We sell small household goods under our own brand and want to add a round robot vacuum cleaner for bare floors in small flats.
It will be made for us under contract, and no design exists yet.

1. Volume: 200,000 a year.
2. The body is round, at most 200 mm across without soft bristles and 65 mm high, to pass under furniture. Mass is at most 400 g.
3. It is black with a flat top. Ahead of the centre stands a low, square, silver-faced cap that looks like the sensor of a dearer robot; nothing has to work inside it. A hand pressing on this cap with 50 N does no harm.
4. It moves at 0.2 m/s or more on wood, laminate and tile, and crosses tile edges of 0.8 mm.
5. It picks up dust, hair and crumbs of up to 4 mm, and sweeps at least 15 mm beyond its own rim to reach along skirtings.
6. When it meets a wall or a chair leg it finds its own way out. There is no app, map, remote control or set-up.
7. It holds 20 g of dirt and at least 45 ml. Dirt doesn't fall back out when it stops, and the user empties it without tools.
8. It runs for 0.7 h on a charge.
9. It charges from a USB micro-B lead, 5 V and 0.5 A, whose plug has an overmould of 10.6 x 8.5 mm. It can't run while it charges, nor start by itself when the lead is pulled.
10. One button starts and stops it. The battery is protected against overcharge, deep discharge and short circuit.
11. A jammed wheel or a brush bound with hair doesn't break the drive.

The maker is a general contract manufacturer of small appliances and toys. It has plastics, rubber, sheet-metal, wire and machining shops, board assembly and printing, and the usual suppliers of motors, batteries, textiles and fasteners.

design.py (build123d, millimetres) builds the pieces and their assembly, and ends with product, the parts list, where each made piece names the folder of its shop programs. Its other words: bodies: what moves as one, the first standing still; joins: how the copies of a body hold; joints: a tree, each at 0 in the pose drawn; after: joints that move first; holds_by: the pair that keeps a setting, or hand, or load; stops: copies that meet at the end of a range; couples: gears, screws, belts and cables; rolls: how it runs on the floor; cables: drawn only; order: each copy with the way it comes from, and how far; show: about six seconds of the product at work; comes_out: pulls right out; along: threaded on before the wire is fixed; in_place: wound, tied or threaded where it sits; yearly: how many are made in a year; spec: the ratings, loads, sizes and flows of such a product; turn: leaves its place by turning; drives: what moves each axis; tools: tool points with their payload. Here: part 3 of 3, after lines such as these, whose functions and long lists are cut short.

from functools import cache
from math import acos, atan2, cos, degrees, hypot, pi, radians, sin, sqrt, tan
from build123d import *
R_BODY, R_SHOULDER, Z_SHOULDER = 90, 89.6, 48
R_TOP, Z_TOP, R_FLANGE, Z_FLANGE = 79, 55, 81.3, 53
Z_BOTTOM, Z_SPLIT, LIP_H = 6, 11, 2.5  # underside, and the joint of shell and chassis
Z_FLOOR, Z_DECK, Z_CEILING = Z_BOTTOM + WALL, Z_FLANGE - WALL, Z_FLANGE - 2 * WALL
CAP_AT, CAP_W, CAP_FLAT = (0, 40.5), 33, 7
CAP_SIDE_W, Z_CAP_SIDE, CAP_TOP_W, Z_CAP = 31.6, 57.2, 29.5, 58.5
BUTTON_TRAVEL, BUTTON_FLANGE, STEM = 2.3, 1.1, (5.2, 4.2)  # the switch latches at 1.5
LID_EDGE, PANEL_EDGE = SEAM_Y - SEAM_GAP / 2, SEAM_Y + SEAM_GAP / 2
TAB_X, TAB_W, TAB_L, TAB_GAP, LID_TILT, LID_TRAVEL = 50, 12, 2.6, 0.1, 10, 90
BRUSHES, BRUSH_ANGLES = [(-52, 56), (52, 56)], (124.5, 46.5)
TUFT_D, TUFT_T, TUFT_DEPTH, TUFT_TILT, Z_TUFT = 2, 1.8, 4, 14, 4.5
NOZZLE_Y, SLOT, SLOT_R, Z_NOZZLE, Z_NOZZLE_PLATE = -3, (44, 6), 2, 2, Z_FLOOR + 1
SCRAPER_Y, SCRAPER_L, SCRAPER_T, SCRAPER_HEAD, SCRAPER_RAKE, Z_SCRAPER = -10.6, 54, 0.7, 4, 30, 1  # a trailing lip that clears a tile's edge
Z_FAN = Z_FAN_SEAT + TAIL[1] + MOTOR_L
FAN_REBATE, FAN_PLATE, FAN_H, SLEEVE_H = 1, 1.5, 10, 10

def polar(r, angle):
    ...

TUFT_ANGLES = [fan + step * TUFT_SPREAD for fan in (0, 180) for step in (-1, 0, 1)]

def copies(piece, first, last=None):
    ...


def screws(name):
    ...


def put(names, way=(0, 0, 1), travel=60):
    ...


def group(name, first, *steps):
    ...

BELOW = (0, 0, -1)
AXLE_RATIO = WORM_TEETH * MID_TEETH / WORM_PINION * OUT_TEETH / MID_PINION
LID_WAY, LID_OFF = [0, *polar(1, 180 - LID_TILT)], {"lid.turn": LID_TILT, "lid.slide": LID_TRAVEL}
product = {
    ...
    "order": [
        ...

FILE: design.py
        group("gearbox", "Gearbox base-1", put("Gear pin-1"), put("@middle gear"), put("Worm wheel-1"), put("@output gear"), put("@drive motor"),
              put("Gearbox cover-1"), put(screws("gearbox")), put("Takeoff gear-1"), put("Takeoff gear-2"), put("Takeoff stud-1")),
        put("@gearbox"), put(screws("gearbox feet")),
        *[group(f"wheel {k}", f"Wheel hub-{k}", put(f"Tyre-{k}", (1, 0, 0))) for k in (1, 2, 3, 4)],
        group("axle", "Axle-1", put("Mitre gear-2", (1, 0, 0)), put("@wheel 1", (-1, 0, 0)), put("@wheel 2", (1, 0, 0))),
        group("turret", "Turret-1", put("Friction ring-1")),
        put("@turret", BELOW), put("Mitre gear-1", BELOW), put("@axle", BELOW), put("Turret cap-1", BELOW), put(screws("turret"), BELOW),
        *[group(f"idler {k}", f"Idler pin-{k}", put(f"@wheel {k + 2}", (1, 0, 0))) for k in (1, 2)],
        put("@idler 1"), put("@idler 2"), put(copies("Idler hood", 1, 2)), put(screws("hoods")),
        put("Scraper-1", (0, *polar(1, 90 - SCRAPER_RAKE)), 12), put("Nozzle-1"), put(screws("nozzle")), put("Nozzle gasket-1"),
        put(copies("Brush bush", 1, 2)), put(copies("Brush spindle", 1, 2), BELOW), put(copies("Brush pulley", 1, 2)),
        put("Cell-1"), put("Cell clamp-1"), put(screws("clamp")),
        group("fan motor", ["Fan motor-1", "Fan motor shaft-1"], put("Capacitor-2", (0, 1, 0))),
        group("fan", "Fan base-1", put("@fan motor", BELOW), put("Impeller-1")),
        put("@fan"), put("Fan cover-1"), put(screws("fan")), put("Fan gasket-1"),
        group("board", "Board-1", put(["Switch-1", "Switch plunger-1"]), put(["USB socket-1", "Motor socket-1", "Motor socket-2", "Cell socket-1"])),
        put("@board"), put(screws("board")), put(["Motor plug-1", "Motor plug-2", "Cell plug-1"]),
        {"put": copies("Belt", 1, 2), "in_place": "wound"},  # endless, and stretched over their pulleys
        put("Button-1"),
        group("cap", "Cap-1", put("Cap face-1")),
        group("top", "Shell-1", put(copies("Magnet", 1, 2)), put("@cap"), put("Front panel-1"), put(screws("panel"), BELOW)),
        put("@top", travel=70), put(screws("shell"), BELOW),
        group("box cover", "Dust box cover-1", put("Filter-1", BELOW), put("Filter frame-1", BELOW)),
        group("dust box", "Dust box-1", put("@box cover")), put("@dust box"),
        group("lid", "Lid-1", put(copies("Magnet", 3, 4), BELOW)),
        {**put("@lid", LID_WAY, LID_TRAVEL), "turn": {"at": [0, LID_EDGE, Z_DECK], "axis": [-1, 0, 0], "angle": LID_TILT}},
        group("mop", "Mop-1", put(["Loop pad-1", "Hook pad-1", "Loop pad-2", "Hook pad-2"])), put("@mop", BELOW),
        *[group(f"brush {k + 1}", f"Brush hub-{k + 1}", *[put(f"Tuft-{k * len(TUFT_ANGLES) + n + 1}", (*polar(cos(radians(TUFT_TILT)), turn + angle), -sin(radians(TUFT_TILT))), 10) for n, angle in enumerate(TUFT_ANGLES)])
          for k, turn in enumerate(BRUSH_ANGLES)],
        put("@brush 1", BELOW), put("@brush 2", BELOW),
    ],
    "show": [
        {"move": {"button": BUTTON_TRAVEL}, "seconds": 0.3},
        {"move": {"drive rotor": 720 * AXLE_RATIO, "fan": 7200}, "seconds": 1.3, "steady": True},
        {"move": {"drive rotor": 1080 * AXLE_RATIO, "turret": 360, "fan": 12600}, "seconds": 1, "steady": True},
        {"move": {"drive rotor": 1800 * AXLE_RATIO, "fan": 19800}, "seconds": 1.3, "steady": True},
        {"move": {"button": 0}, "seconds": 0.3},
        {"move": {"lid.turn": LID_TILT}, "seconds": 0.4},
        {"move": {"lid.slide": LID_TRAVEL}, "seconds": 0.8},
        {"move": {"dust box": 50}, "seconds": 1},
    ],
    "spec": {"grams": 306, "size": [2 * R_BODY, None, Z_CAP], "volts": 3.7, "watts": 3.4, "run_hours": 0.7,
             "loads": [{"on": "Cap-1", "newtons": 50, "way": list(BELOW), "at": [*CAP_AT, Z_CAP]}],
             "flows": [{"of": "air", "in": [0, NOZZLE_Y, Z_BOTTOM], "out": [20, -R_TOP, Z_FAN + FAN_H / 2], "bore": 4}]},
}
